We sell desktop disk drives, and close and test them in our own clean room.
We need the complete 3.5-inch hard disk drive, delivered open, ready for our own cover.

1. It fits a standard 3.5-inch bay: 101.6 mm wide, at most 147 mm long, at most 26.1 mm high when closed. Leave at least 1.2 mm of that height for our cover, and give it a flat rim with screw seats. We will shape the cover to your highest points.
2. Mounting holes are 6-32 UNC. In each side: 28.5 and 130.1 mm from the connector end, 6.35 mm up. Below: 95.25 mm apart, 41.28 and 85.73 mm from that end.
3. It takes a standard SATA plug (7 + 15 contacts) and runs on its 12 V and 5 V.
4. It stores and returns data, on at least 270 cm² of disk surface within reach of the heads.
5. The average wait for the disk to come round is at most 5 ms. The average seek is at most 10 ms.
6. Power loss harms neither disks nor heads. Nor, when switched off, do 2 ms knocks of 300 g, or of 20,000 rad/s² in the plane of the disks.
7. It works in room air up to 55 °C, dusty and changing in pressure, for five years without service.
8. In that time it makes 300 million seeks, each a third of the full stroke on average.
9. It weighs at most 550 g without the cover.
10. We buy 2,000,000 a year and aim at USD 35 each.
11. The maker is a metal, plastics and electronics works. It has no vacuum-coating line.

The designer's answer:

## What the bay and the data ask for

The bay is 101.6 mm wide. A 95 mm disk leaves 3.3 mm a side for running gap and wall. The heads can use radii from 21.4 to 45.9 mm, so one face gives π(45.9² − 21.4²) = 52 cm². The brief's 270 cm² therefore takes six faces, or three disks.

Half a turn in 5 ms means at least 6,000 rpm. I take a 7,200 rpm motor, which waits 4.2 ms; 5,400 rpm would wait 5.6.

The heads swing about 29° over the data. A third of that, 0.168 rad, in 10 ms needs 4 × 0.168 / 0.01² = 6,700 rad/s².

Disks and spacers weigh about 72 g, so 300 g pushes them sideways with 0.072 × 300 × 9.81 = 212 N.

## Choices that set the layout

| Choice | Taken | Alternative | Why it loses |
|---|---|---|---|
| Disks | three, at 4 mm pitch | four | one more pitch lifts the 24.5 mm top to 28.5; at 3 mm pitch a 1.2 mm arm has only 0.27 mm a side for its heads |
| Arm drive | flat coil between magnets | stepper on the pivot | 1.8° steps give 16 positions over 29° |
| Resting place | plastic ramp at the rim | on the disks, near the hub | sliders rub at every start, and a turning knock drags them over the surface |
| Base | die-cast aluminium | die-cast zinc | the floor alone is about 30 cm³; zinc adds 3.9 g/cm³, or some 115 g, and breaks the mass limit |
| Separators | moulded with spacing bosses | flat plates on loose spacers | six more pieces to buy and place, against the price aim |

From the bay floor upward, the board lies at 1.1 to 2.3 mm, the base floor at 4.5 to 7, the disks between 12.2 and 21.5, and the cover's rim at 23.5. The pivot stands 57.5 mm from the spindle and the sliders 49.3 mm from the pivot.

## Holding and calming the disks

Six M2 screws pull a clamp onto the stack. At 0.1 N·m each gives about 0.1 / (0.25 × 0.002) = 200 N, so 1,200 N in all. With friction of 0.2 the hub's flange alone holds 240 N against the 212 N knock. The screws' locking patches use up part of the torque, though, so it must be set from the pull measured with them. A 0.3 mm gap between clamp and hub leaves the screws room to pull.

Two separators between the disks and a damper above them calm the air, about 0.5 mm from the disk faces. They cover about 220° of the rim and stay open where the arms swing.

## Moving six heads in 10 ms

Four 1.2 mm arms carry six heads. The coil's two radial legs lie over opposite poles. With an estimated 0.6 T, torque per ampere is 2 × 180 turns × 0.6 T × 240 mm² = 52 N·mm. The 240 mm² is (26² − 14²)/2, from the magnet's radii. At 1.45 A that is 0.075 N·m at mid-swing; at the stops, where 43 N·mm remain, it is 0.062.

The coil clears the magnets by 0.47 and 0.53 mm. Steel yokes close the flux. They are 2.5 mm thick and run saturated where the poles meet, at an estimated cost of 5 % in torque. I accept that, as thicker plates would take height.

The arm turns 41° on two preloaded ball bearings between rubber-sleeved stops. A 32 mm loop of flex cable follows it.

## Off the disks when power fails

The coasting motor feeds the coil, which swings the arm outward. Lift tabs at the suspension tips climb the ramp and settle in detents. This costs the outer 1.6 mm of the disks. A small magnet draws the fork onto its stop with about 4 N·mm.

A hard turning knock exceeds that, so a balanced inertia latch hooks the fork after about 3.5°, long before the heads reach the disks. A hairspring opens the latch for a normal start.

## Keeping dust out

A gasket seals the connector's opening, adhesive the motor's bore, and foil the pivot screw. The other screw holes into the sealed bay end blind. A carbon filter over a 1 mm vent lets pressure even out, and a second filter cleans the circulating air.

## Pieces and processes at two million a year

| Piece | Material | Process | What it asks |
|---|---|---|---|
| Base | aluminium A380 | die-cast, milled, drilled, brushed, coated | 2° draft inside, stock on seats |
| Spacer, clamp | aluminium 6061-T6 | turned; clamp also milled | parallel faces |
| Separator | PPS-GF40 | moulded | one flat side, drafted bosses |
| Damper | aluminium 5052-H32 | stamped, tabs milled | even sheet |
| Arm block | aluminium A380 | die-cast, milled, reamed | slots open to a saw |
| Swage plate, bracket | stainless 304 | stamped | holes clear of bends |
| Suspension | spring steel 301 | stamped, formed, electropolished | overbent hinge |
| Pivot shaft, sleeve, cap | stainless 303 | turned | bearing seats in one chucking |
| Ramp, latch | acetal | moulded; ramp slots milled | one main pull |
| Ramp bush, stop screw | stainless 304 | cold-headed | round shapes |
| Latch spring | phosphor bronze | wound | not magnetic |
| Yokes | steel DC01, nickelled | stamped, drilled; upper one bent | bend radii |
| Stop sleeve | FKM | cut from tube | plain bore |
| Gasket, foam | foam | die-cut | wide webs |
| Board | FR4, four layers | etched, assembled | copper clear of screws |

The price aim also decides the arm block: a casting needs only its working faces cut, where solid bar would lose most of its metal. Motor, recording disks, bearings, magnets, coil, sliders, gimbals, preamplifier, connectors, filters and the other screws are bought.

## Building it in the clean room

1. Fit motor, breather filter, lower yoke with magnet and inner stop, and gasket.
2. Stack disks, spacers and separators in turn. Tighten the clamp crosswise, then fit damper and ramp.
3. Lower head stack and connector bracket together, since one film joins them. Swing the heads onto the ramp and screw down pivot and bracket.
4. Add outer stop, latch, upper yoke and the second filter.
5. Screw the board on below; spring contacts meet the motor's pads.

## Check against the brief

1. Bay: met. It is 101.6 × 146.8 × 24.5 mm, where 147 mm of length is allowed. Of the 26.1 mm of height it leaves 1.6 mm for the cover, which needs 1.2. The rim is flat, with six M2.5 screw seats, two of them sunk by 0.3 mm.
2. Mounting holes: met, all 6-32 UNC. Those in the sides lie 28.5 and 130.1 mm from the connector end, 6.35 mm up; those below lie 41.28 and 85.73 mm from it, 95.25 mm apart.
3. Plug: met, with 7 + 15 contacts. Supply: to be tested. The motor chip's pin numbers must be checked against its data sheet before release.
4. Surface: met, 311 cm². Storing data: to be tested. The maker can't sputter a magnetic film, and disks that are only plated don't record. The disks are therefore bought finished, with film on both faces over the heads' whole reach, so 6 × 51.8 = 311 cm² can record. Whether the heads read back what they write has still to be tried.
5. Wait: met, 4.2 ms. Seek: to be tested. With 0.062 N·m the arm may have up to 0.062 / 6,700 = 9 × 10⁻⁶ kg·m² before settling time. Its actual inertia has still to be worked out from the model.
6. Power loss and knocks: to be tested. Disk grip is calculated above. The arm has no balance weights and is an estimated 4.5 g·mm out of balance, so a 300 g knock can turn it with 13 N·mm, more than the magnet holds. Detents and latch must do the rest. Their hold has to be calculated before release; if it falls short, the arm needs balance weights.
7. Heat: **missed**. The motor chip has no thermal pad, and its copper may reach about 124 °C in 55 °C air. The board lies open below, so this can burn a hand that pulls out the drive. A soft heat-conducting pad must join the chip to the base. Its place and thickness have to be worked out from the board's layout and the chip's height, and then the temperature again. Seals and five years without service: to be tested. The breather filter can't be changed.
8. Seeks: to be tested. I estimate 400 million third-strokes for the flex loop.
9. Mass: met, about 490 g of the 550 allowed.
10. Price: not costed. The cast base and arm block and the self-spacing separators serve it; the bought disks weigh against it. Suppliers' prices and the cost of the made pieces and assembly must be added up and set against USD 35 before release.
11. Maker: met. It needs no vacuum-coating line, as the disks are bought with their film.

Smaller trade-offs remain. Some screws sit close to walls, and the magnets have no recesses, so fixtures must place them.

Square edges on the base would cut the hands that handle it. The die rounds the rim's outer edge by 0.2 mm, and a brush breaks the other edges as far before coating, which adds a step.

## Hot chip

The model below still lacks the pad between motor chip and base. This holds up release.

design.py (build123d, millimetres) builds the pieces and their assembly, and ends with product, the parts list, where each made piece names the folder of its shop programs. Its other words: bodies: what moves as one, the first standing still; joins: how the copies of a body hold; joints: a tree, each at 0 in the pose drawn; flexible: thin and springy; stops: copies that meet at the end of a range; followers: pushed along until they touch; springs: their two ends; cables: drawn only; order: each copy with the way it comes from, and how far; show: about six seconds of the product at work; bends: pressed aside as the other moves; yearly: how many are made in a year; spec: the ratings, loads, sizes and flows of such a product; turn: leaves its place by turning. Part 1 of 2:

FILE: design.py
"""A 3.5-inch hard disk drive with three platters, cover off, heads parked."""
from math import asin, cos, degrees, radians, sin, tan

from build123d import *


# Levels above the floor of the drive bay
BOARD_Z, BOARD_T = 1.1, 1.2
BOARD_TOP = BOARD_Z + BOARD_T
BOSS_Z, UNDER, FLOOR, GASKET_SEAT, SEAT = 2.8, 4.5, 7, 7.2, 8
POCKET, DAMPER_SEAT, LEDGE, RAMP_SEAT, SHELF, RIM = 13.3, 14, 17.5, 18, 21, 23.5

# Disk stack
SPINDLE = Vector(0, -22.6)
PLATTERS, PLATTER_D, PLATTER_BORE, PLATTER_T, PITCH, STACK_TOP = 3, 95, 25, 1.27, 4, 21.5
PLATTER_EDGE, LEAD_IN = 0.15, 0.2  # chamfers on the platters and at the ends of close fits
PLATTER_Z = [STACK_TOP - PLATTER_T - k * PITCH for k in reversed(range(PLATTERS))]
SPACER_D, SPACER_BORE, SPACER_T = 31.5, 25.05, PITCH - PLATTER_T
CLAMP_D, CLAMP_H, CLAMP_BORE, CLAMP_RECESS_D, CLAMP_DISH_D, CLAMP_EDGE = 32.5, 3, 11, 25.1, 27.6, 0.6
CLAMP_UNDER, CLAMP_FACE = 1, 2.2
CLAMP_SCREWS, CLAMP_SCREW_R, CLAMP_TURN = 6, 10.3, 21
CLAMP_HOLE_D, CLAMP_HOLE_R = 1.8, 8.5
BALANCE_IN, BALANCE_OUT, BALANCE_CORNER, BALANCE_DEEP = (11.8, 8), (12.8, 12), 0.75, 0.3  # radius and half angle of the corners' centres
MOTOR_BORE, MOTOR_FLANGE_D, MOTOR_FLANGE_T, MOTOR_SCREW_R, MOTOR_Z = 30, 43, 1, 19, 3.8

# Damper and separators, about the spindle; corners are (x, y, radius)
DAMPER_IN, DAMPER_OUT, DAMPER_T, TAB_T, AIR_GAP = 32.3, 47.3, 2, 1.2, 0.5
DAMPER_Z, DAMPER_SCREW_R, DAMPER_ANGLES = STACK_TOP + AIR_GAP, 51.5, (41, -47, 216)
DAMPER_OPENING = [(23.5, 52), (-55, 52), (-55, -40), (-31, -4), (0, 0), (6.8, 26.5)]
DAMPER_TIPS = [((8, 31), 5), ((-32, -5), 3)]
DAMPER_TABS = [[(23, 40, 0), (27.5, 41.3, 2), (35, 37.2, 3), (41, 38.5, 2), (46.8, 38.5, 1), (46.8, 35.3, 1.5), (41, 31.3, 3), (38, 26, 0), (33, 30, 0)],
               [(36.5, -28, 0), (42, -34, 2), (35.2, -41.8, 2), (29, -36, 0)],
               [(-41.3, -21, 0), (-45, -25, 3), (-45, -32, 3), (-38, -37.6, 1), (-33.3, -32, 0)]]
TOOL_HOLES, TOOL_HOLE_D = [(42.5, 36.3), (37.8, -33.5), (-42.6, -25.4)], 1.8
SEPARATOR_T, SEPARATOR_BOSS_D = 1.75, 6

# Actuator; the arm's own x runs from the pivot through the coil
PIVOT, PARKED, SWING = Vector(14.5, 33), 13, 41
ARM_T, HUB_R, ARM_TIP_R, SWAGE_X, SWAGE_D, PIVOT_BORE, HUB_STEP = 1.2, 8, 2.3, 39.2, 2, 10.5, 0.3
ARM_Z, BLOCK_H = PLATTER_Z[0] - (SPACER_T + ARM_T) / 2, PLATTERS * PITCH + ARM_T + HUB_STEP
ARM_TAPER = degrees(asin((HUB_R - ARM_TIP_R) / SWAGE_X))
ARM_HOLES, ARM_SLOT = [(-34, 0, 2.8), (-8.3, 4.3, 2.2)], (-26.3, 8.8, 3.2)
TRIM_HOLES, TRIM_D, TRIM_DEEP = [(-4.4, 5.15), (-6.3, 2.4)], 1.2, 3
FORK_Z, FORK_T, FORK_SPLAY, FORK_END, FORK_WALL, HUB_CORNER = 3.7, 3, 13, 23, 1.5, 3
COIL_X, COIL_R, COIL_W, COIL_CORNER, BOND = 10.5, 28.3, 2.6, 3.5, 0.25  # the coil fills the fork, so that each leg stays over its own pole
RIB_D, RIB_X = 1, (15, 20)  # three ribs place the coil in its bed of resin
# The latch ball rides on a lug outside the field of the main magnets, and its own magnet draws the fork onto the outer stop
LATCH_AT, LATCH_BALL_D, LATCH_HOLE, LATCH_MAGNET_D, LATCH_LEAD = (25, -15.6), 3, 2.98, 4, 1.8
LATCH_LUG = [(22.7, -11, 0), (22.7, -17.9, 2.1), (29.3, -17.9, 2.1), (24, -10, 0)]
STOP_PIN_D, STOP_D, STOP_H, STOP_BORE, OUTER_STOP_AT, INNER_STOP_AT = 2.5, 5.5, 6, 2.3, 22.6, 18
STOP_PIN_L, STOP_PIN_FOOT, PIN_HOLE, STOP_HOLE = 16, 1.5, 2.48, (2.6, 1.9)  # the inner pin is pressed into the lower yoke, and its foot has play in the base
STOP_POST, STOP_THREAD, STOP_SLOT = 12, 5, (0.6, 0.8)  # the outer stop unscrews, to let the head stack in and out
BEARING_BORE, BEARING_D, BEARING_W, BEARING_Z = 4, 9, 4, (10.4, 19)  # 684 bearings
SPIGOT_D, SPIGOT_L, SHAFT_FLANGE_D, SHAFT_FLANGE_T, SHOULDER_D, SHAFT_TOP = 5, 1.5, 8, 1.6, 5.4, 24.4
END_PLAY = 0.02  # each inner ring is bonded so far toward the other, under 6 N of preload
SHAFT_SLOT, SEAL_D, SEAL_T, SEAL_WELL, SEAL_Z = (1, 0.6), 8, 0.1, 5.4, 3.5  # a slot holds the shaft against its screw, and a foil seals the screw's well
SLEEVE_FLANGE_D, SLEEVE_FLANGE_T, SLEEVE_WAIST, GLUE = 11.5, 0.5, 8, 0.02
CAP_D, CAP_DISC, CAP_H = 8, (0.3, 0.9), SHAFT_TOP - BEARING_Z[1] - BEARING_W + END_PLAY

# Inertia latch, about its screw; x points away from the pivot. The parked fork's horn holds it shut. Its hairspring opens it in 8 ms,
# in time for an arm that leaves at 2 rad/s
LATCH_R, LATCH_ANGLE, LATCH_Z, LATCH_T, LATCH_HUB, LATCH_BORE, LATCH_RANGE = 32.2, 52, 14.1, 2.6, (4.3, 3.8), 2.7, (-15.2, 4.5)
LATCH_EDGE = [(-2.85, -3.3, 0.3), (-1.2, -2.9, 0.3), (-1.2, 1.7, 0), (-1.8, 5, 0.4), (-3.9, 3.6, 0.2), (-3.3, 5.5, 0.6), (-0.1, 6.2, 0.6),
              (2.8, 2, 2), (1.7, -5.9, 0.6), (0.2, -5.9, 0.6), (-2.7, -4.3, 0.4)]  # balanced about the screw
HORN = [(FORK_END, 11, 0), (25.3, 15.4, 0.4), (21.4, 20.6, 0.3), (20.3, 17.6, 0.8), (21.8, 14.3, 1), (19.5, 12, 0)]
LATCH_RIB, LATCH_SHOULDER, LATCH_HEAD_D, LATCH_THREAD, PEG_D, PEG_AT = (2, -5.3, 2), (2.5, 4), 5, 3.5, 1, 3.6
PEG_H = LATCH_SHOULDER[1] + 0.6  # the peg keeps the spring's leg when a knock lifts the coils against the screw's head
SPRING_WIRE, SPRING_R, SPRING_PITCH, SPRING_WIND, SPRING_FREE, SPRING_LEGS = 0.1, 2.3, 0.15, 1280, 80, (5.4, 4.4)  # 0.014 N mm

# Suspension; x runs from the swage hole to the tip, z from the arm toward the platter
PLATE_T, PLATE_W, PLATE_NOSE, COLLAR_H, SWAGE_GRIP = 0.2, 4.4, 3.3, 0.3, 0.02
BEAM_T, BEAM_BEND_R, BEAM_SAG, LIFT, LIFT_ANGLE = 0.05, 0.2, 0.14, 0.25, 35
BEAM_ROOT, BEAM_HINGE, BEAM_PAD, BEAM_KINK, BEAM_TIP = 1.4, 3.6, 4.9, 10.7, 12.5
RAIL_FROM, RAIL_TO, RAIL_R, RAIL_H, HINGE_WINDOW = Vector(5.2, 1.8), Vector(10.4, 0.35), 0.3, 0.4, (4, 1.4, 2.9)
TROUGH_X, TROUGH_HALF, TROUGH_ANGLE, TROUGH_LIP = 11.3, 0.15, 45, 0.08  # the lift tab meets the ramp with a round face
BEAM_PLAN = [(BEAM_ROOT, RAIL_FROM.Y, 0.2), (RAIL_FROM.X, RAIL_FROM.Y, 0), (RAIL_TO.X, RAIL_TO.Y, 0), (10.6, TROUGH_HALF, 0.1), (BEAM_TIP, TROUGH_HALF, 0)]
BEAM_HOLES = [(6, 1.5), (7.6, 0.7)]
GIMBAL_T, GIMBAL_W, GIMBAL_RIB, GIMBAL_GAP, DIMPLE_R, GIMBAL_X = 0.04, 1.5, 0.2, 0.1, 0.2, (6.8, 8.2, 8.5, 10.9)
SLIDER_X, SLIDER = 10.1, (0.85, 0.7, 0.23)  # femto slider
TRACE_BACK = 0.1  # a head's traces are bonded to its beam, and then to the arm's flank so far behind the arm's face

# Ramp, about the pivot; x runs through its screw
RAMP_ANGLE, RAMP_SCREW_R, RAMP_FACE_R, RAMP_SPINE_R, RAMP_BACK_R, RAMP_TAB_T, RAMP_TAB_W = 198, 56.5, 50.7, 52.3, 53.8, 1.2, 5
# y and half the height: up to a crest, down a long slope into the parking detent, and a way in from behind
RAMP_WEDGE = [(7, 1.05), (4.95, 1.65), (-3.4, 1.6), (-3.9, 1.43), (-5.1, 1.43), (-5.5, 1.52), (-7, 1.05)]
BUSH_D, BUSH_HOLE, BUSH_FLANGE_D, BUSH_FLANGE_T = 3.2, 3.15, 4.8, 0.5  # a steel bush takes the screw's load past the plastic
RAMP_STEP_R = RAMP_SCREW_R + RAMP_TAB_W / 2 + 0.05  # a step in the base squares the tab
RAMP_LEVELS, RAMP_SLOT_Y, RAMP_SLOT_H = [z + PLATTER_T / 2 for z in PLATTER_Z], 4.6, 1.7

# Voice-coil motor
YOKE_T, YOKE_BEND_R, MAGNET_T, MAGNET_IN, MAGNET_OUT, MAGNET_REACH, MAGNET_CORNER = 2.5, 1.25, 3, 14, 26, 7.5, 1.5
LOWER_TOP, UPPER_Z, YOKE_POST = SEAT + YOKE_T, 20.5, (41.5, 51)
LEFT_LEG_X, LEFT_LEG_Y, RIGHT_LEG_Y, RIGHT_LEG_X = 0.3, (45, 57.3), 16.9, (38.6, 46.6)
YOKE_SCREWS, YOKE_HOLE_D, YOKE_SINK_D, YOKE_SCREW_HOLE = [(6.5, 51.2), (43, 25.3)], 2.5, 5.9, 2.9
YOKE_THROAT = [(16.5, 45, 6), (21.3, 42.5, 3), (22.8, 38, 4), (27.2, 34.3, 4), (26.8, 28, 6), (25.7, 24.7, 1.5)]
YOKE_BACK = [(46.6, 27.8, 3), (41.2, 30.5, 3), (39.7, 42.7, 1.5), (49.3, 50.6, 5), (42.6, 58.8, 5), (35.2, 52.3, 1.5), (28, 57.6, 15), (19.5, 61, 3), (15.5, 57.3, 2)]
LOWER_BACK = [(47, 29, 2), (42, 31.5, 2), (41.5, 42, 8), (33, 53.5, 15), (20, 60.5, 10), (-0.2, 58, 1.5)]

# Connector bracket and feed-through
HEADER, HEADER_BODY, HEADER_FLANGE, WINDOW = Vector(-16.7, 51.5), (10.8, 4.2), (17.6, 11.2, 1), (11.5, 5)
GASKET_T, GASKET_SQUEEZED, GASKET_CORNER = 1.5, 1, 3.5
HEADER_TOP, FLEX_T = GASKET_SEAT + GASKET_SQUEEZED + HEADER_FLANGE[2], 0.15
BRACKET_Z, BRACKET_T = HEADER_TOP + FLEX_T, 0.8
BRACKET_SCREWS, BRACKET_SLOT = [(-5.3, 57.5), (-27.6, 45.3)], (-12.3, 50.3, 3.4, 1.2)
GUIDE_AT, GUIDE_ANGLE, GUIDE_W, GUIDE_H = Vector(-6.8, 49.3), -30, 7, 5
BRACKET_EDGE = [(-1.6, 55.3, 2), (-1.6, 61.2, 3.5), (-22.3, 61.2, 1.5), (-32.2, 45.8, 4), (-29, 41.2, 3), (-23, 41.2, 0.4), (-22, 42.8, 0.6), (-21, 41.2, 0.4)]
CARD, CHIP, FLEX_CORES, FLEX_CORE_D = (6, 0.4, 11.2), (4, 0.7, 4), 6, 0.5
CARD_LIP, LIP_ANGLE = (2.5, CARD[1], 3.1), 45  # a lip of the stiffener leads the flex away from the arms
FLEX_W, FLEX_FOLD = 4.5, (-7.5, -4.3)  # the flex folds round the bracket's edge to a pad that covers the whole header
FLEX_BOW = (-12, 34)  # the loop is 32 long between guide and lip, and rolls as the arm swings

# Base
WIDTH, LENGTH, CORNER_R, WALL, DRAFT_OUT, DRAFT_IN, ROOT_R, WELL_R, RIM_EDGE = 101.6, 146.8, 2.5, 2.5, 1.2, 2, 0.8, 48.5, 0.2
X, Y = WIDTH / 2, LENGTH / 2
DECK = [(-X, -55.3, 2), (-33.3, -Y, 2), (38.1, -Y, 1), (38.1, -64.5, 3), (X, -52.5, 2), (X, 55.3, 3), (40.7, 66.1, 3), (-40.7, 66.1, 3), (-X, 55.3, 3)]
SHELVES = [(-48.3, -70.9, 1), (48.3, -70.9, 1), (48.3, 66, 1), (42, Y, 1), (-42, Y, 1), (-48.3, 66, 1)]
BAY = [(-47.8, 21.3, 1.5), (-37.9, 17.8, 2), (-36.3, 9, 2), (0, 0, 2), (33, 15.6, 2), (48, 15.6, 1.5), (48, 54, 2), (38, 63.5, 2), (-37.8, 63.5, 2), (-47.8, 53, 2)]
TAB_POCKETS = [[(48, 22, 2), (30, 22, 2), (28, 10, 2), (37, 0.5, 2), (41.8, 7.7, 2), (48, 12.2, 2)],
               [(36, -48, 2), (21, -60, 2), (26.5, -66.3, 1.5), (31.5, -62.8, 2), (35.3, -65.5, 2), (43.3, -56.5, 2)],
               [(-47.8, -24, 2), (-47.8, -54.6, 2), (-33.3, -69.5, 4), (-27.5, -67.3, 3), (-24, -58, 2), (-38, -24, 2)]]
RAMP_POCKET = [(-47.8, 26, 2), (-47.8, 16, 5), (-42.5, 10.8, 4), (-30, 8.4, 2), (-30, 26, 2)]
FILTER_AT, FILTER_ANGLE, FILTER_SLOT, FILTER = Vector(-30.6, -62.9), -41, (21.5, 2.6), (19, 1.6, 9)
NOTCHES, NOTCH_DEEP = [(27.5, -Y, 4, 8, RIM), (-30, 72, 8, 9, SHELF), (7, 72, 7, 9, SHELF), (26, 72, 13, 9, SHELF)], 2
COVER_X, COVER_Y, SIDE_PAD, POST_R, POST_TIP_R, SPOT_D, SPOT_DEEP = 45.2, 68, (47.2, 5.6), 3, 1.9, 4.2, 0.3
COVER_PIN, COVER_PIN_D, COVER_PIN_TOP = (0, 69.3), 4, 24.5
VENT, VENT_D, BREATHER = (32, -22.6), 1, (10, 26, 2.5)
# SFF-8301 drive bay: 6-32 UNC holes, measured from the connector end
UNC_D, UNC_PITCH, UNC_DEEP, SIDE_Z, BOTTOM_X, FOOT = 3.505, 0.794, 4, 6.35, 47.625, 6.8
SIDE_Y, BOTTOM_Y, RAIL_Y = (Y - 28.5, Y - 130.1), (Y - 41.28, Y - 85.73), (-61, 70)
# SFF-8323 SATA plug, 7 + 15 contacts
SATA_X, SATA_Z, SATA_W, SATA_SPAN, SATA_PITCH, SATA_DEPTH, SATA_TOP = 20.68, 3.5, 42.73, 33.39, 1.27, 6.8, 6.5
EAR_W, EAR_L, EAR_T, EAR_SCREW_Y, EAR_LOCK_Y, LOCK_HOLE = 4.4, 7.6, 1, 64.2, 60.2, 1.2  # each ear has a soldered lock, and is screwed to the base
EAR_SCREWS, EAR_LOCKS = ([(SATA_X + i * (SATA_W - EAR_W) / 2, y) for i in (-1, 1)] for y in (EAR_SCREW_Y, EAR_LOCK_Y))
# Pockets that core the underside, with the height they reach
CORES = [([(-48.3, -61.5, 1), (-48.3, -71, 1), (-18, -71, 1), (-37, -57.5, 2), (-42, -61.5, 1)], 10.8),
         ([(-48.3, -61.5, 1), (-48.3, -71, 1), (-38, -71, 1)], 15.5),
         ([(48.3, -38.5, 1), (41.3, -52.3, 1), (48.3, -52.3, 1)], 15.5),
         ([(48.3, -61.5, 1), (40, -61.5, 1), (36.5, -64.3, 1), (29, -64.3, 2), (15, -71, 1), (48.3, -71, 1)], 10.8),
         ([(48.3, -61.5, 1), (42.5, -61.5, 1), (36, -71, 1), (48.3, -71, 1)], 15.5),
         ([(-48.3, -6, 1), (-43.8, 4, 2), (-42.5, 16.5, 1), (-48.3, 18.5, 1)], 14.5),
         ([(48.3, -6, 1), (48.3, 13.3, 1), (43, 13.3, 1), (43.8, 4, 2)], 10.8),
         ([(-48.3, 57.5, 1), (-39.5, 66.5, 2), (42.5, 66.5, 2), (48.3, 59.5, 1), (48.3, 71, 1), (-48.3, 71, 1)], 15.5)]
# Reliefs leave 1 mm over the board's chips and over its supplies; the floor stays full round the pivot and the stop pin
RELIEF_TOP = UNDER + 0.7
RELIEFS = [[(-30.5, 8.5, 1.5), (29.5, 8.5, 1.5), (29.5, 27.5, 1.5), (7, 27.5, 1.5), (7, 35, 1.5), (-30.5, 35, 1.5)],
           [(11.5, 42, 1.5), (37, 42, 1.5), (37, 58.5, 1.5), (14, 58.5, 1.5), (14, 50.5, 1), (11.5, 50.5, 1)]]

# Circuit board
BOARD_X, BOARD_Y, TONGUE = 43.3, (-3, 68.3), (10, -15)
BOARD_HALF = [(TONGUE[0], TONGUE[1], 2), (TONGUE[0], BOARD_Y[0], 2), (BOARD_X, BOARD_Y[0], 2), (BOARD_X, BOARD_Y[1], 2)]
BOARD_SCREWS, BOSS_D = [(-40, 61.8), (-40, 6.5), (40, 6.5), (-5, -4.3)], 5
MOTOR_PADS, CONTACT, CONTACT_T = [(x, -11.5) for x in (-3.75, -1.25, 1.25, 3.75)], (3, 1.5, 1.8), 0.1  # spring contacts press on four pads under the motor
FOAM_T, FOAM_AT, FOAM, FOAM_BORDER = 3, (0, 23.5), (68, 37), 4

M2_PITCH, M25_PITCH, M2_HOLE, HEAD_D, HEAD_H = 0.4, 0.45, 2.2, 4.5, 0.8


def polar(radius, angle):
    return Vector(radius * cos(radians(angle)), radius * sin(radians(angle)))


def at(place, z=0, turn=0):
    x, y = tuple(place)[:2]
    return Location((x, y, z), (0, 0, turn))


def flat(place):
    return tuple(place)[:2]


ARM, RAMP, GUIDE = at(PIVOT, ARM_Z, PARKED), at(PIVOT, 0, RAMP_ANGLE), at(GUIDE_AT, 0, GUIDE_ANGLE)
ON_LIP = at((-CARD[0], 0), 0, -LIP_ANGLE)
DAMPER_HOLES = [polar(DAMPER_SCREW_R, a) for a in DAMPER_ANGLES]
DAMPER_SCREWS = [SPINDLE + p for p in DAMPER_HOLES]
MOTOR_HOLES = [polar(MOTOR_SCREW_R, a) for a in (30, 150, 270)]
MOTOR_SCREWS = [SPINDLE + p for p in MOTOR_HOLES]
RAMP_SCREW = PIVOT + polar(RAMP_SCREW_R, RAMP_ANGLE)
COVER_SCREWS = [(i * COVER_X, j * COVER_Y) for i in (-1, 1) for j in (-1, 1)]
SIDE_PADS = [(i * SIDE_PAD[0], SIDE_PAD[1]) for i in (-1, 1)]
STOP_OFFSET = HUB_R + STOP_D / 2
OUTER_STOP = PIVOT + Vector(OUTER_STOP_AT, -STOP_OFFSET).rotate(Axis.Z, PARKED - FORK_SPLAY)
INNER_STOP = PIVOT + Vector(INNER_STOP_AT, STOP_OFFSET).rotate(Axis.Z, PARKED + SWING + FORK_SPLAY)
STOPS = [OUTER_STOP, INNER_STOP]
LATCH_MAGNET = PIVOT + Vector(LATCH_AT).rotate(Axis.Z, PARKED - LATCH_LEAD)
LATCH_SCREW = PIVOT + polar(LATCH_R, LATCH_ANGLE)
LATCH = at(LATCH_SCREW, 0, LATCH_ANGLE)
# Round machined pads of the base: place, diameter, foot and top
PADS = [(SPINDLE, MOTOR_FLANGE_D + 1, FLOOR, SEAT), (PIVOT, 10, FLOOR, SEAT), (YOKE_POST, 6.8, FLOOR, UPPER_Z), (LATCH_SCREW, BOSS_D, FLOOR, LATCH_Z),
        *[(p, 6, FLOOR, SEAT) for p in (*YOKE_SCREWS, (27, 47))], *[(p, 4.6, FLOOR, SEAT) for p in STOPS],
        *[(p, BOSS_D, FLOOR, BRACKET_Z) for p in BRACKET_SCREWS],
        *[(p, SEPARATOR_BOSS_D, POCKET, DAMPER_SEAT) for p in DAMPER_SCREWS]]

# Tapped holes in the top of the base: places, level, thread, pitch and depth of thread
TAPPED = [(COVER_SCREWS, RIM, 2.5, M25_PITCH, 4.5), (SIDE_PADS, RIM - SPOT_DEEP, 2.5, M25_PITCH, 4.5), ([YOKE_POST], UPPER_Z, 2.5, M25_PITCH, 5.6),
          (DAMPER_SCREWS, DAMPER_SEAT, 2, M2_PITCH, 5.4), ([RAMP_SCREW], RAMP_SEAT, 2, M2_PITCH, 5.1), (MOTOR_SCREWS, SEAT, 2, M2_PITCH, 3.6),
          ([LATCH_SCREW], LATCH_Z, 2, M2_PITCH, 4.2), ([*YOKE_SCREWS, OUTER_STOP], SEAT, 2, M2_PITCH, 3.1), (BRACKET_SCREWS, BRACKET_Z, 2, M2_PITCH, 3.8)]
BOARD_THREAD, SHAFT_THREAD, RUN_OUT = 3.4, 4.6, 1.6


def rounded(corners):
    """A face through corners (x, y, radius)."""
    with BuildSketch() as face:
        Polygon(*[c[:2] for c in corners], align=None)
        for x, y, radius in corners:
            if radius:
                fillet(face.vertices().sort_by_distance((x, y, 0))[0], radius)
    return face.sketch

def drafted(sketch, foot, top, angle, edge=0):
    """A solid that narrows from the level foot to the level top, up or down, with its far edge rounded."""
    way = (0, 0, 1 if top > foot else -1)
    with BuildPart() as body:
        extrude(Pos(Z=foot) * sketch, abs(top - foot), dir=way)
        draft(body.faces().filter_by(Plane.XY, reverse=True), Plane((0, 0, foot), z_dir=way), angle)
        if edge:
            fillet(body.faces().sort_by(Axis((0, 0, 0), way))[-1].edges(), edge)
    return body.part


def disc(place, d):
    with BuildSketch() as face:
        with Locations(flat(place)):
            Circle(d / 2)
    return face.sketch


def plate(place, length, width, radius, turn=0):
    with BuildSketch() as face:
        with Locations(at(place, 0, turn)):
            RectangleRounded(length, width, radius)
    return face.sketch


def turned(profile):
    """A solid of revolution about z from (radius, z) points."""
    with BuildPart() as body:
        with BuildSketch(Plane.XZ):
            Polygon(*profile, align=None)
        revolve(axis=Axis.Z)
    return body.part


def ring(outside, bore, height):
    with BuildPart() as body:
        with BuildSketch():
            Circle(outside / 2)
            Circle(bore / 2, mode=Mode.SUBTRACT)
        extrude(amount=height)
    return body.part


def tapped(d, pitch, deep):
    """A blind thread, downward from the origin, with its drilled run-out."""
    core, end = (d - pitch) / 2, -deep - RUN_OUT * pitch
    return turned([(0, 0), (0, end), (core, end), (core, -deep), (d / 2, -deep), (d / 2, 0)])


def underside_cores():
    """The room that the lower die half takes above the parting."""
    plug = plate((SATA_X, Y), SATA_W + 1, 2 * SATA_DEPTH + 0.6, 1)
    pockets = CORES + [(corners, RELIEF_TOP) for corners in RELIEFS]
    return [*[drafted(rounded(corners), UNDER, top, DRAFT_IN, 0.5) for corners, top in pockets], drafted(plug, UNDER, SATA_TOP + 0.5, DRAFT_IN)]


def casting(stock=0):
    """The base as cast, with stock on the faces that are milled."""
    with BuildSketch() as teardrop:
        tip = Vector(X - CORNER_R - COVER_X, Y - CORNER_R - COVER_Y)
        lean = 90 - degrees(asin((POST_R - POST_TIP_R) / tip.length))
        add([disc((0, 0), 2 * POST_R + 0.3), disc((tip.length, 0), 2 * POST_TIP_R + 0.3)])
        a, b = polar(POST_R + 0.15, lean), polar(POST_TIP_R + 0.15, lean) + (tip.length, 0)
        Polygon((a.X, -a.Y), (b.X, -b.Y), flat(b), flat(a), align=None)
    with BuildPart() as base:
        add(drafted(plate((0, 0), WIDTH, LENGTH, CORNER_R), UNDER, LEDGE, DRAFT_OUT))
        add(drafted(rounded(SHELVES), UNDER, SHELF, DRAFT_OUT))
        add(drafted(rounded(DECK), UNDER, RIM, DRAFT_OUT, RIM_EDGE))
        with Locations([at((x, y), 0, Vector(1, 0).get_signed_angle(Vector(x / COVER_X, -y / COVER_Y))) for x, y in COVER_SCREWS]):
            add(drafted(teardrop.sketch, LEDGE, RIM + stock, DRAFT_IN))
        add(drafted(disc(COVER_PIN, COVER_PIN_D + 0.2), SHELF, COVER_PIN_TOP, DRAFT_IN))
        # platter well, actuator bay, pockets and notches
        rooms = [(disc(SPINDLE, 2 * WELL_R), FLOOR, ROOT_R), (rounded(BAY), FLOOR, ROOT_R), (rounded(RAMP_POCKET), LEDGE, 0),
                 *[(rounded(corners), POCKET, 0.5) for corners in TAB_POCKETS], (plate(FILTER_AT, *FILTER_SLOT, 1, FILTER_ANGLE), POCKET, 0)]
        for sketch, bottom, edge in rooms:
            add(drafted(sketch, RIM, bottom, DRAFT_IN, edge), mode=Mode.SUBTRACT)
        for x, y, length, width, top in NOTCHES:
            add(drafted(plate((x, y), length, width, 1), top, top - NOTCH_DEEP, 5), mode=Mode.SUBTRACT)
        for place, d, foot, top in PADS:
            add(drafted(disc(place, d), foot, top + stock, DRAFT_IN))
        add(drafted(plate(HEADER, HEADER_FLANGE[0] + 0.6, HEADER_FLANGE[1] + 0.6, GASKET_CORNER), FLOOR, GASKET_SEAT + stock, DRAFT_IN))
        with Locations(RAMP):
            add(drafted(plate((RAMP_SCREW_R + 1, 0), 5.2, 3.6, 0.8), LEDGE, RAMP_SEAT + stock, DRAFT_IN))
            add(drafted(plate((RAMP_STEP_R + 3 - stock, 0), 6, RAMP_TAB_W - 0.4, 0.5), LEDGE, RAMP_SEAT + 1, DRAFT_IN))
        with Locations(LATCH):  # a rib stops the latch's tail and seats its spring
            add(drafted(plate((LATCH_RIB[0] + 2.5, LATCH_RIB[1]), 5, LATCH_RIB[2] + 0.8, 0.6), FLOOR, LATCH_Z + LATCH_HUB[1], DRAFT_IN))
        add(drafted(disc(EAR_SCREWS[0], BOSS_D), FLOOR, SEAT + 1, DRAFT_IN))  # keeps the plug's screw hole out of the sealed bay
        # underside: cored pockets, rails, feet and bosses
        add(underside_cores(), mode=Mode.SUBTRACT)
        for side in (-1, 1):
            add(drafted(plate((side * (X - WALL / 2), sum(RAIL_Y) / 2), WALL, RAIL_Y[1] - RAIL_Y[0], 1), UNDER, 0, DRAFT_IN))
            for y in (*SIDE_Y, *BOTTOM_Y):
                add(drafted(plate((side * (X - FOOT / 2), y), FOOT, FOOT, 1), UNDER, 0, DRAFT_IN))
            add(drafted(plate((side * (X - 4), SIDE_Y[0]), 6, 6, 1.5), FLOOR, SIDE_Z + 3, DRAFT_IN))
        for place in (*BOARD_SCREWS, *MOTOR_SCREWS):
            add(drafted(disc(place, BOSS_D), UNDER, BOARD_TOP, 5))
        for place in EAR_SCREWS:
            add(drafted(disc(place, EAR_W - 0.2), UNDER, BOARD_TOP + EAR_T, 5))
        for place in (*BRACKET_SCREWS, *YOKE_SCREWS, OUTER_STOP):
            add(drafted(disc(place, BOSS_D), UNDER, BOSS_Z, 5))
        add(drafted(disc(PIVOT, SEAL_D + 0.6), UNDER, SEAL_Z, 5))
        add(drafted(disc(PIVOT, SEAL_WELL), SEAL_Z, UNDER, 5), mode=Mode.SUBTRACT)
        add(drafted(disc(SPINDLE, MOTOR_BORE - 0.8), SEAT + 1, UNDER, DRAFT_IN), mode=Mode.SUBTRACT)
        add(drafted(plate(HEADER, *WINDOW, 0.8), SEAT + 0.5, UNDER, DRAFT_IN), mode=Mode.SUBTRACT)
    return base.part


def make_base():
    with BuildPart() as base:
        add(casting())
        with Locations(at(SPINDLE, SEAT)):
            Hole(MOTOR_BORE / 2, SEAT)
        with Locations(at(PIVOT, SEAT)):
            CounterBoreHole(M2_HOLE / 2, SPIGOT_D / 2, SPIGOT_L + 0.2, SEAT)
        with Locations(at(INNER_STOP, SEAT)):
            Hole(STOP_HOLE[0] / 2, STOP_HOLE[1])
        with Locations(at(VENT, FLOOR)):
            Hole(VENT_D / 2, FLOOR)
        with Locations([at(p, RIM) for p in SIDE_PADS]):
            Hole(SPOT_D / 2, SPOT_DEEP)
        for places, z, *thread in TAPPED:
            with Locations([at(p, z) for p in places]):
                add(tapped(*thread), mode=Mode.SUBTRACT)
        with Locations([at(p, BOARD_TOP) * Rot(X=180) for p in BOARD_SCREWS], [at(p, BOARD_TOP + EAR_T) * Rot(X=180) for p in EAR_SCREWS]):
            add(tapped(2, M2_PITCH, BOARD_THREAD), mode=Mode.SUBTRACT)
        with Locations([Location((i * X, y, SIDE_Z), (0, i * 90, 0)) for i in (-1, 1) for y in SIDE_Y],
                       [Location((i * BOTTOM_X, y, 0), (180, 0, 0)) for i in (-1, 1) for y in BOTTOM_Y]):
            add(tapped(UNC_D, UNC_PITCH, UNC_DEEP), mode=Mode.SUBTRACT)
    return base.part


def make_spacer():
    return ring(SPACER_D, SPACER_BORE, SPACER_T)


def balance_corners():
    return [polar(radius, side * angle) for (radius, angle), side in ((BALANCE_IN, 1), (BALANCE_IN, -1), (BALANCE_OUT, -1), (BALANCE_OUT, 1))]


def make_clamp():
    with BuildSketch() as pocket:
        with BuildLine():
            a, b, c, d = balance_corners()
            Polyline(d, a, b, c)
            RadiusArc(c, d, -BALANCE_OUT[0])
        make_face()
        offset(amount=BALANCE_CORNER)
    out, dish, bore, recess = CLAMP_D / 2, CLAMP_DISH_D / 2, CLAMP_BORE / 2, CLAMP_RECESS_D / 2
    with BuildPart() as clamp:
        add(turned([(recess, 0), (out, 0), (out, CLAMP_H - CLAMP_EDGE), (out - CLAMP_EDGE, CLAMP_H), (dish + CLAMP_EDGE, CLAMP_H),
                    (dish, CLAMP_FACE), (bore, CLAMP_FACE), (bore, CLAMP_UNDER), (recess, CLAMP_UNDER)]))
        with PolarLocations(CLAMP_SCREW_R, CLAMP_SCREWS):
            Hole(M2_HOLE / 2)
        with PolarLocations(CLAMP_HOLE_R, CLAMP_SCREWS, 30):
            Hole(CLAMP_HOLE_D / 2)
        with BuildSketch(Plane.XY.offset(CLAMP_FACE)):
            with PolarLocations(0, CLAMP_SCREWS, 30):
                add(pocket.sketch)
        extrude(amount=-BALANCE_DEEP, mode=Mode.SUBTRACT)
    return clamp.part


def crescent():
    """The blade of the damper and the separators, open where the arms swing."""
    with BuildSketch() as blade:
        Circle(DAMPER_OUT)
        Circle(DAMPER_IN, mode=Mode.SUBTRACT)
        Polygon(*DAMPER_OPENING, align=None, mode=Mode.SUBTRACT)
        for tip, radius in DAMPER_TIPS:
            fillet(blade.vertices().sort_by_distance((*tip, 0))[0], radius)
    return blade.sketch


def damper_outline():
    with BuildSketch() as outline:
        add([crescent(), *map(rounded, DAMPER_TABS)])
        add(plate(FILTER_AT - SPINDLE, FILTER[0] + 0.6, 2, 0.9, FILTER_ANGLE), mode=Mode.SUBTRACT)
    return outline.sketch


def make_damper():
    with BuildPart() as damper:
        extrude(damper_outline(), TAB_T)
        extrude(crescent(), DAMPER_T)
        with Locations(DAMPER_HOLES):
            Hole(M2_HOLE / 2)
        with Locations(TOOL_HOLES):
            Hole(TOOL_HOLE_D / 2)
    return damper.part


def make_separator():
    with BuildPart() as separator:
        extrude(damper_outline(), SEPARATOR_T)
        for place in DAMPER_HOLES:
            add(drafted(disc(place, SEPARATOR_BOSS_D - 0.6), SEPARATOR_T, PITCH, 1))
        with Locations(DAMPER_HOLES):
            Hole(M2_HOLE / 2 + 0.1)
    return separator.part


def coil_outline(grow=0):
    with BuildSketch() as outline:
        near, far = (fork_y(x, FORK_WALL + BOND) for x in (COIL_X, COIL_R + 1))
        Polygon((COIL_X, -near), (COIL_R + 1, -far), (COIL_R + 1, far), (COIL_X, near), align=None)
        Circle(COIL_R, mode=Mode.INTERSECT)
        fillet(outline.vertices(), COIL_CORNER)
        if grow:
            offset(amount=grow)
    return outline.sketch


def arm_outline():
    root, tip = polar(HUB_R, 90 + ARM_TAPER), polar(ARM_TIP_R, 90 + ARM_TAPER) - (SWAGE_X, 0)
    with BuildSketch() as outline:
        add([disc((0, 0), 2 * HUB_R), disc((-SWAGE_X, 0), 2 * ARM_TIP_R)])
        Polygon(flat(root), flat(tip), (tip.X, -tip.Y), (root.X, -root.Y), align=None)
    return outline.sketch


def fork_y(x, inset=0):
    return (HUB_R - inset) / cos(radians(FORK_SPLAY)) + x * tan(radians(FORK_SPLAY))


def fork_outline():
    root = polar(HUB_R, 90 + FORK_SPLAY)
    with BuildSketch() as outline:
        add(rounded([(root.X, -root.Y, 0), (FORK_END, -fork_y(FORK_END), 0), (FORK_END, fork_y(FORK_END), 0), (root.X, root.Y, 0)]))
        add([rounded(LATCH_LUG), rounded(HORN)])
        add(coil_outline(BOND), mode=Mode.SUBTRACT)
        with Locations((COIL_X - RIB_D / 2, 0), [(x, fork_y(x, FORK_WALL + BOND - RIB_D / 2)) for x in RIB_X]):
            Circle(RIB_D / 2)
    return outline.sketch


def hub_outline():
    root = polar(HUB_R, -90 - FORK_SPLAY)
    with BuildSketch() as outline:
        Circle(HUB_R)
        add(rounded([(0, 0, 0), (root.X, root.Y, 0), (HUB_R, -fork_y(HUB_R), HUB_CORNER), (HUB_R, 0, 0)]))
    return outline.sketch


def make_arm_block():
    with BuildPart() as block:
        extrude(hub_outline(), BLOCK_H)
        with BuildSketch(*[Plane.XY.offset(k * PITCH) for k in range(PLATTERS + 1)]):
            add(arm_outline())
        extrude(amount=ARM_T)
        with BuildSketch(Plane.XY.offset(FORK_Z)):
            add(fork_outline())
        extrude(amount=FORK_T)
        for x, y, d in [(0, 0, PIVOT_BORE), (-SWAGE_X, 0, SWAGE_D), (*LATCH_AT, LATCH_HOLE), *ARM_HOLES]:
            with Locations((x, y)):
                Hole(d / 2)
        with Locations([at(p, BLOCK_H) for p in TRIM_HOLES]):
            Hole(TRIM_D / 2, TRIM_DEEP)
        with BuildSketch():
            with Locations((ARM_SLOT[0], 0)):
                SlotOverall(*ARM_SLOT[1:])
        extrude(amount=BLOCK_H, mode=Mode.SUBTRACT)
    return block.part


def make_voice_coil():
    with BuildPart() as coil:
        with BuildSketch():
            add(coil_outline())
            add(coil_outline(-COIL_W), mode=Mode.SUBTRACT)
        extrude(amount=FORK_T)
    return coil.part


def make_latch():
    with BuildPart() as latch:
        extrude(rounded(LATCH_EDGE), LATCH_T)
        extrude(disc((0, 0), LATCH_HUB[0]), LATCH_HUB[1])
        extrude(disc(Vector(SPRING_R + (SPRING_WIRE + PEG_D) / 2, PEG_AT).rotate(Axis.Z, SPRING_WIND), PEG_D), PEG_H)
        Hole(LATCH_BORE / 2)
    return latch.part


SPRING_RISE = SPRING_PITCH * SPRING_WIND / 360
SPRING_ENDS = [Location((SPRING_R, 0, SPRING_WIRE / 2), (90, 0, 0)), Rot(Z=SPRING_WIND) * Location((SPRING_R, 0, SPRING_WIRE / 2 + SPRING_RISE), (-90, 0, 0))]

def make_latch_spring():
    with BuildPart() as spring:
        add(ring(2 * SPRING_R + SPRING_WIRE, 2 * SPRING_R - SPRING_WIRE, SPRING_RISE + SPRING_WIRE))
        for place, length in zip(SPRING_ENDS, SPRING_LEGS):
            with Locations(place):
                add(rod(0.98 * SPRING_WIRE, length))
    return spring.part

def make_pivot_shaft():
    spigot, flange, shoulder, journal = (SPIGOT_D - GLUE) / 2, SHAFT_FLANGE_D / 2, SHOULDER_D / 2, (BEARING_BORE - GLUE) / 2
    seat, top = BEARING_Z[0] + END_PLAY - SEAT, SHAFT_TOP - SEAT
    with BuildPart() as shaft:
        add(turned([(0, -SPIGOT_L), (spigot - LEAD_IN, -SPIGOT_L), (spigot, LEAD_IN - SPIGOT_L), (spigot, 0), (flange, 0), (flange, SHAFT_FLANGE_T),
                    (shoulder, SHAFT_FLANGE_T), (shoulder, seat), (journal, seat), (journal, top - LEAD_IN), (journal - LEAD_IN, top), (0, top)]))
        with Locations(Pos(Z=top), Pos(Z=-SPIGOT_L) * Rot(X=180)):
            add(tapped(2, M2_PITCH, SHAFT_THREAD), mode=Mode.SUBTRACT)
        with Locations(Pos(Z=top - SHAFT_SLOT[1])):
            add(block(BEARING_D, *SHAFT_SLOT), mode=Mode.SUBTRACT)
    return shaft.part


def make_pivot_sleeve():
    out, flange, seat, waist = (PIVOT_BORE - 2 * GLUE) / 2, SLEEVE_FLANGE_D / 2, (BEARING_D + GLUE) / 2, SLEEVE_WAIST / 2
    low, high, top = BEARING_Z[0] + BEARING_W - ARM_Z, BEARING_Z[1] - ARM_Z, BLOCK_H + SLEEVE_FLANGE_T
    return turned([(seat, 0), (out - LEAD_IN, 0), (out, LEAD_IN), (out, BLOCK_H), (flange, BLOCK_H), (flange, top),
                   (seat, top), (seat, high), (waist, high), (waist, low), (seat, low)])


def make_pivot_cap():
    bore, hub, out, (low, high) = BEARING_BORE / 2, SHOULDER_D / 2, CAP_D / 2, CAP_DISC
    return turned([(bore, 0), (hub, 0), (hub, low), (out, low), (out, high), (hub, high), (hub, CAP_H), (bore, CAP_H)])


def make_swage_plate():
    with BuildPart() as swage:
        extrude(plate(((PLATE_NOSE - PLATE_W / 2) / 2, 0), PLATE_NOSE + PLATE_W / 2, PLATE_W, 0.4), PLATE_T)
        extrude(disc((0, 0), SWAGE_D + SWAGE_GRIP), -COLLAR_H)
        Hole((SWAGE_D + SWAGE_GRIP - PLATE_T) / 2)
    return swage.part


def beam_rails():
    """Where each edge rail starts to bend, the way it points and its length."""
    edge, middle = RAIL_TO - RAIL_FROM, (RAIL_FROM + RAIL_TO) / 2
    return [((middle.X, side * middle.Y), side * (90 + degrees(asin(edge.Y / edge.length))), edge.length) for side in (-1, 1)]


def make_suspension():
    """The load beam as it sits with its slider flying: a hinge of two legs, a beam with edge rails, and a trough as its lift tab."""
    radius, tab = BEAM_BEND_R + BEAM_T / 2, BEAM_SAG - LIFT + BEAM_T / 2
    tangent = radius * tan(radians(TROUGH_ANGLE / 2))
    knee = Vector(TROUGH_HALF + tangent, tab)
    lip = knee + polar(tangent + TROUGH_LIP, -TROUGH_ANGLE)
    middle = [(BEAM_ROOT, 0), (BEAM_HINGE, 0), (BEAM_PAD, BEAM_SAG), (BEAM_KINK, BEAM_SAG),
              (BEAM_KINK + LIFT / tan(radians(LIFT_ANGLE)), BEAM_SAG - LIFT), (BEAM_TIP, BEAM_SAG - LIFT)]
    with BuildPart() as beam:
        with BuildSketch(Plane.XZ):
            with BuildLine():
                FilletPolyline(*[(x, z + BEAM_T / 2) for x, z in middle], radius=radius)
            trace(line_width=BEAM_T)
        extrude(amount=PLATE_W, both=True)
        extrude(rounded([(x, -y, r) for x, y, r in BEAM_PLAN] + BEAM_PLAN[::-1]), 1, both=True, mode=Mode.INTERSECT)
        for place, turn, length in beam_rails():
            with Locations(at(place, BEAM_SAG + BEAM_T, turn) * Rot(X=180)):
                add(flange(BEAM_T, RAIL_R, RAIL_H, length))
        with BuildSketch(Plane.YZ.offset(TROUGH_X)):
            with BuildLine():
                FilletPolyline((-lip.X, lip.Y), (-knee.X, knee.Y), flat(knee), flat(lip), radius=radius)
            trace(line_width=BEAM_T)
        extrude(amount=BEAM_TIP - TROUGH_X)
        extrude(plate((HINGE_WINDOW[0], 0), *HINGE_WINDOW[1:], 0.1), 1, both=True, mode=Mode.SUBTRACT)
        for x, d in BEAM_HOLES:
            with Locations((x, 0)):
                Hole(d / 2)
    return beam.part


def ramp_moulding():
    """A wedge for each platter, on a spine with a tab for the screw."""
    levels, half = RAMP_LEVELS, RAMP_WEDGE[0][0]
    with BuildPart() as ramp:
        with BuildSketch(Plane.YZ):
            with Locations([(0, z) for z in levels]):
                Polygon(*RAMP_WEDGE, *[(y, -z) for y, z in reversed(RAMP_WEDGE)], align=None)
        extrude(amount=RAMP_BACK_R)
        add(ring(2 * RAMP_BACK_R, 2 * RAMP_FACE_R, RIM), mode=Mode.INTERSECT)
        with BuildSketch(Plane.XY.offset(levels[0])):
            Circle(RAMP_BACK_R)
            Circle(RAMP_SPINE_R, mode=Mode.SUBTRACT)
            Rectangle(RAMP_BACK_R, 2 * half, align=(Align.MIN, Align.CENTER), mode=Mode.INTERSECT)
        extrude(amount=levels[-1] - levels[0])
        with BuildSketch(Plane.XY.offset(RAMP_SEAT)):
            with Locations((RAMP_SPINE_R + 0.5, 0)):
                RectangleRounded(RAMP_SCREW_R + RAMP_TAB_W / 2 - RAMP_SPINE_R - 0.5, RAMP_TAB_W, 0.5, align=(Align.MIN, Align.CENTER))
            with Locations((RAMP_SCREW_R, 0)):
                Circle(BUSH_HOLE / 2, mode=Mode.SUBTRACT)
        extrude(amount=RAMP_TAB_T)
    return ramp.part


def make_ramp():
    with BuildPart() as ramp:
        add(ramp_moulding())
        with Locations([(RAMP_SPINE_R, RAMP_SLOT_Y, z) for z in RAMP_LEVELS]):  # slots for the platters' rims, milled
            Box(10, 5, RAMP_SLOT_H, align=(Align.CENTER, Align.MIN, Align.CENTER), mode=Mode.SUBTRACT)
    return ramp.part


def make_ramp_bush():
    bore, barrel, rim, top = M2_HOLE / 2, BUSH_D / 2, BUSH_FLANGE_D / 2, RAMP_TAB_T + BUSH_FLANGE_T
    return turned([(bore, 0), (barrel - 0.1, 0), (barrel, LEAD_IN), (barrel, RAMP_TAB_T), (rim, RAMP_TAB_T), (rim, top), (bore, top)])


def flange(thickness, radius, height, width):
    """A leg bent up from a sheet that lies on z = 0 and ends at x = 0."""
    out = radius + thickness
    with BuildPart() as leg:
        with BuildSketch(Plane.XZ):
            with Locations((0, out)):
                Circle(out)
                Circle(radius, mode=Mode.SUBTRACT)
            Rectangle(out, out, align=Align.MIN, mode=Mode.INTERSECT)
            with Locations((radius, out)):
                Rectangle(thickness, height - out, align=Align.MIN)
        extrude(amount=width / 2, both=True)
    return leg.part


LEG_H, LEG_OUT = UPPER_Z + YOKE_T - LOWER_TOP, YOKE_BEND_R + YOKE_T
# Where each leg of the upper yoke starts to bend, the way it points and its width
YOKE_LEGS = [((LEFT_LEG_X + LEG_OUT, sum(LEFT_LEG_Y) / 2), 180, LEFT_LEG_Y[1] - LEFT_LEG_Y[0]),
             ((sum(RIGHT_LEG_X) / 2, RIGHT_LEG_Y + LEG_OUT), -90, RIGHT_LEG_X[1] - RIGHT_LEG_X[0])]
NOTCH_X = RIGHT_LEG_X[0] - STOP_PIN_D - 0.5
UPPER_EDGE = [(LEFT_LEG_X + LEG_OUT, LEFT_LEG_Y[0], 0), *YOKE_THROAT, (NOTCH_X, 20, 1.3), (NOTCH_X, 24.3, 1.4), (RIGHT_LEG_X[0], 24.3, 1.4),
              *[(x, RIGHT_LEG_Y + LEG_OUT, 0) for x in RIGHT_LEG_X], *YOKE_BACK, (LEFT_LEG_X + LEG_OUT, LEFT_LEG_Y[1], 0)]
UPPER_HOLES = [(*YOKE_SCREWS[0], 3.2), (*flat(INNER_STOP), STOP_PIN_D + 0.4), (19, 57.8, 2), (43.7, 25.3, 2.2)]
LOWER_EDGE = [(-0.2, 45, 1.5), *YOKE_THROAT, (34.5, 16.6, 2), (47, 16.6, 1.5), *LOWER_BACK]
BRACKET_OUTLINE = [(*flat(GUIDE_AT + polar(-9.3, GUIDE_ANGLE + 90)), 2), (*flat(GUIDE_AT + polar(5.2, GUIDE_ANGLE + 90)), 1), *BRACKET_EDGE]


def make_upper_yoke():
    with BuildPart() as yoke:
        extrude(rounded(UPPER_EDGE), YOKE_T)
        for place, turn, width in YOKE_LEGS:
            with Locations(at(place, YOKE_T, turn) * Rot(X=180)):
                add(flange(YOKE_T, YOKE_BEND_R, LEG_H, width))
        with Locations(at(YOKE_POST, YOKE_T)):
            CounterSinkHole(YOKE_SCREW_HOLE / 2, YOKE_SINK_D / 2, counter_sink_angle=90)
        for x, y, d in UPPER_HOLES:
            with Locations((x, y)):
                Hole(d / 2)
    return yoke.part


def make_lower_yoke():
    with BuildPart() as yoke:
        extrude(rounded(LOWER_EDGE), YOKE_T)
        with Locations(YOKE_SCREWS, OUTER_STOP):
            Hole(YOKE_HOLE_D / 2)
        with Locations(INNER_STOP):
            Hole(PIN_HOLE / 2)
    return yoke.part


def make_magnet():
    """Its poles meet on x; its ends lie along the fork's edges at the two stops."""
    splay = SWING / 2 + FORK_SPLAY
    apex = Vector(-MAGNET_REACH / sin(radians(splay)), 0)
    with BuildPart() as magnet:
        with BuildSketch() as face:
            Circle(MAGNET_OUT)
            Circle(MAGNET_IN, mode=Mode.SUBTRACT)
            Polygon(flat(apex), *[flat(apex + polar(2 * MAGNET_OUT, side * splay)) for side in (-1, 1)], align=None, mode=Mode.INTERSECT)
            fillet([v for v in face.vertices() if abs(v.Y) > 1], MAGNET_CORNER)
        extrude(amount=MAGNET_T)
    return magnet.part


def make_stop_screw():
    post, collar = STOP_PIN_D / 2, HEAD_D / 2
    with BuildPart() as screw:
        add(turned([(0, -STOP_THREAD), (1, -STOP_THREAD), (1, 0), (collar, 0), (collar, HEAD_H), (post, HEAD_H),
                    (post, STOP_POST - LEAD_IN), (post - LEAD_IN, STOP_POST), (0, STOP_POST)]))
        with Locations(Pos(Z=STOP_POST - STOP_SLOT[1])):
            add(block(HEAD_D, *STOP_SLOT), mode=Mode.SUBTRACT)
    return screw.part


def make_stop_sleeve():
    return ring(STOP_D, STOP_BORE, STOP_H)


def make_bracket():
    with BuildPart() as bracket:
        extrude(rounded(BRACKET_OUTLINE), BRACKET_T)
        with Locations(GUIDE):
            add(flange(BRACKET_T, BRACKET_T, GUIDE_H, GUIDE_W))
        with Locations(BRACKET_SCREWS):
            Hole(M2_HOLE / 2)
        with BuildSketch():
            with Locations(BRACKET_SLOT[:2]):
                SlotOverall(*BRACKET_SLOT[2:], rotation=GUIDE_ANGLE + 90)
        extrude(amount=BRACKET_T, mode=Mode.SUBTRACT)
    return bracket.part


def make_gasket():
    with BuildPart() as gasket:
        with BuildSketch():
            RectangleRounded(*HEADER_FLANGE[:2], GASKET_CORNER)
            RectangleRounded(*[size + 0.2 for size in HEADER_BODY], 0.6, mode=Mode.SUBTRACT)
        extrude(amount=GASKET_T)
    return gasket.part


def board_outline():
    return rounded(BOARD_HALF + [(-x, y, r) for x, y, r in reversed(BOARD_HALF)])


def make_board():
    with BuildPart() as board:
        extrude(board_outline(), BOARD_T)
        with Locations(BOARD_SCREWS, EAR_SCREWS):
            Hole(M2_HOLE / 2)
        with Locations(EAR_LOCKS):
            Hole(LOCK_HOLE / 2)
    return board.part


def make_foam():
    with BuildPart() as foam:
        with BuildSketch():
            RectangleRounded(*FOAM, FOAM_BORDER)
            RectangleRounded(FOAM[0] - 2 * FOAM_BORDER, FOAM[1] - 2 * FOAM_BORDER, 1, mode=Mode.SUBTRACT)
        extrude(amount=FOAM_T)
    return foam.part


# Bought parts
HUB_TOP, SPINDLE_SHAFT_D, SPINDLE_TOP = STACK_TOP + CLAMP_UNDER - 0.3, 4.5, 24.2
SATA_PINS = [(k - 12.5) * SATA_PITCH for k in (*range(7), *range(11, 26))]


def make_platter():
    with BuildPart() as platter:
        add(ring(PLATTER_D, PLATTER_BORE, PLATTER_T))
        chamfer(platter.edges().filter_by(GeomType.CIRCLE), PLATTER_EDGE)
    return platter.part


def make_motor_stator():
    body, rim, shaft, top = MOTOR_BORE / 2 - 0.02, MOTOR_FLANGE_D / 2, SPINDLE_SHAFT_D / 2, SEAT + MOTOR_FLANGE_T
    with BuildPart() as stator:
        add(turned([(0, MOTOR_Z), (body - LEAD_IN, MOTOR_Z), (body, MOTOR_Z + LEAD_IN), (body, SEAT), (rim, SEAT), (rim, top), (body, top), (body, top + 1.3),
                    (shaft, top + 1.3), (shaft, SPINDLE_TOP), (0, SPINDLE_TOP)]))
        with Locations(MOTOR_HOLES):
            Hole(M2_HOLE / 2)
        with Locations(Pos(Z=SPINDLE_TOP)):
            add(tapped(2.5, M25_PITCH, 4), mode=Mode.SUBTRACT)
    return stator.part


def make_motor_hub():
    bore, barrel, boss, foot = SPINDLE_SHAFT_D / 2 + 0.03, PLATTER_BORE / 2 - 0.03, CLAMP_BORE / 2 - 0.15, SEAT + MOTOR_FLANGE_T + 1.35
    with BuildPart() as hub:
        add(turned([(bore, foot), (SPACER_D / 2, foot), (SPACER_D / 2, PLATTER_Z[0]), (barrel, PLATTER_Z[0]), (barrel, HUB_TOP - LEAD_IN),
                    (barrel - LEAD_IN, HUB_TOP), (boss, HUB_TOP), (boss, HUB_TOP + 1), (bore, HUB_TOP + 1)]))
        with Locations(Pos(Z=HUB_TOP)), PolarLocations(CLAMP_SCREW_R, CLAMP_SCREWS):
            add(tapped(2, M2_PITCH, 5.5), mode=Mode.SUBTRACT)
    return hub.part


def with_socket(body, top, size, deep):
    """A screw with its six-lobe socket."""
    with BuildPart() as screw:
        add(body)
        with BuildSketch(Plane.XY.offset(top)):
            Circle(size / 2)
            with PolarLocations(0.54 * size, 6):
                Circle(0.18 * size, mode=Mode.SUBTRACT)
        extrude(amount=-deep, mode=Mode.SUBTRACT)
    return screw.part


def make_screw(length):
    head = HEAD_D / 2
    return with_socket(turned([(0, -length), (0.8, -length), (1, 0.2 - length), (1, 0), (head, 0), (head, HEAD_H - 0.2), (head - 0.3, HEAD_H), (0, HEAD_H)]), HEAD_H, 1.75, 0.7)


def make_yoke_screw():
    return with_socket(turned([(0, -6), (1, -6), (1.25, -5.75), (1.25, -1.25), (2.5, 0), (0, 0)]), 0, 2.4, 0.9)


def make_latch_screw():
    (d, length), head = LATCH_SHOULDER, LATCH_HEAD_D / 2
    return with_socket(turned([(0, -length - LATCH_THREAD), (1, -length - LATCH_THREAD), (1, -length), (d / 2, -length), (d / 2, 0),
                               (head, 0), (head, HEAD_H - 0.2), (head - 0.3, HEAD_H), (0, HEAD_H)]), HEAD_H, 1.75, 0.7)


def make_ramp_screw():
    with BuildPart() as screw:
        add(turned([(0, -6), (1, -6), (1, 0), (1.9, 0), (1.9, 1.8), (1.7, 2), (0, 2)]))
        with BuildSketch(Plane.XY.offset(2)):
            RegularPolygon(0.75, 6, major_radius=False)
        extrude(amount=-1, mode=Mode.SUBTRACT)
    return screw.part


def block(length, width, height):
    with BuildPart() as body:
        Box(length, width, height, align=(Align.CENTER, Align.CENTER, Align.MIN))
    return body.part


def rod(d, length):
    return turned([(0, 0), (d / 2, 0), (d / 2, length), (0, length)])


def make_stop_pin():
    with BuildPart() as pin:
        add(rod(STOP_PIN_D, STOP_PIN_L))
        chamfer(pin.edges().filter_by(GeomType.CIRCLE), LEAD_IN)
    return pin.part


def make_motor_contact():
    """A C-shaped leaf at its free height; the motor presses it down."""
    length, width, height = CONTACT
    with BuildPart() as contact:
        with BuildSketch(Plane.YZ):
            with BuildLine():
                FilletPolyline((-length / 2, CONTACT_T / 2), (length / 2, CONTACT_T / 2), (length / 2, height / 2), (-length / 4, height), (-length / 2, height - 0.5), radius=0.3)
            trace(line_width=CONTACT_T)
        extrude(amount=width / 2, both=True)
    return contact.part
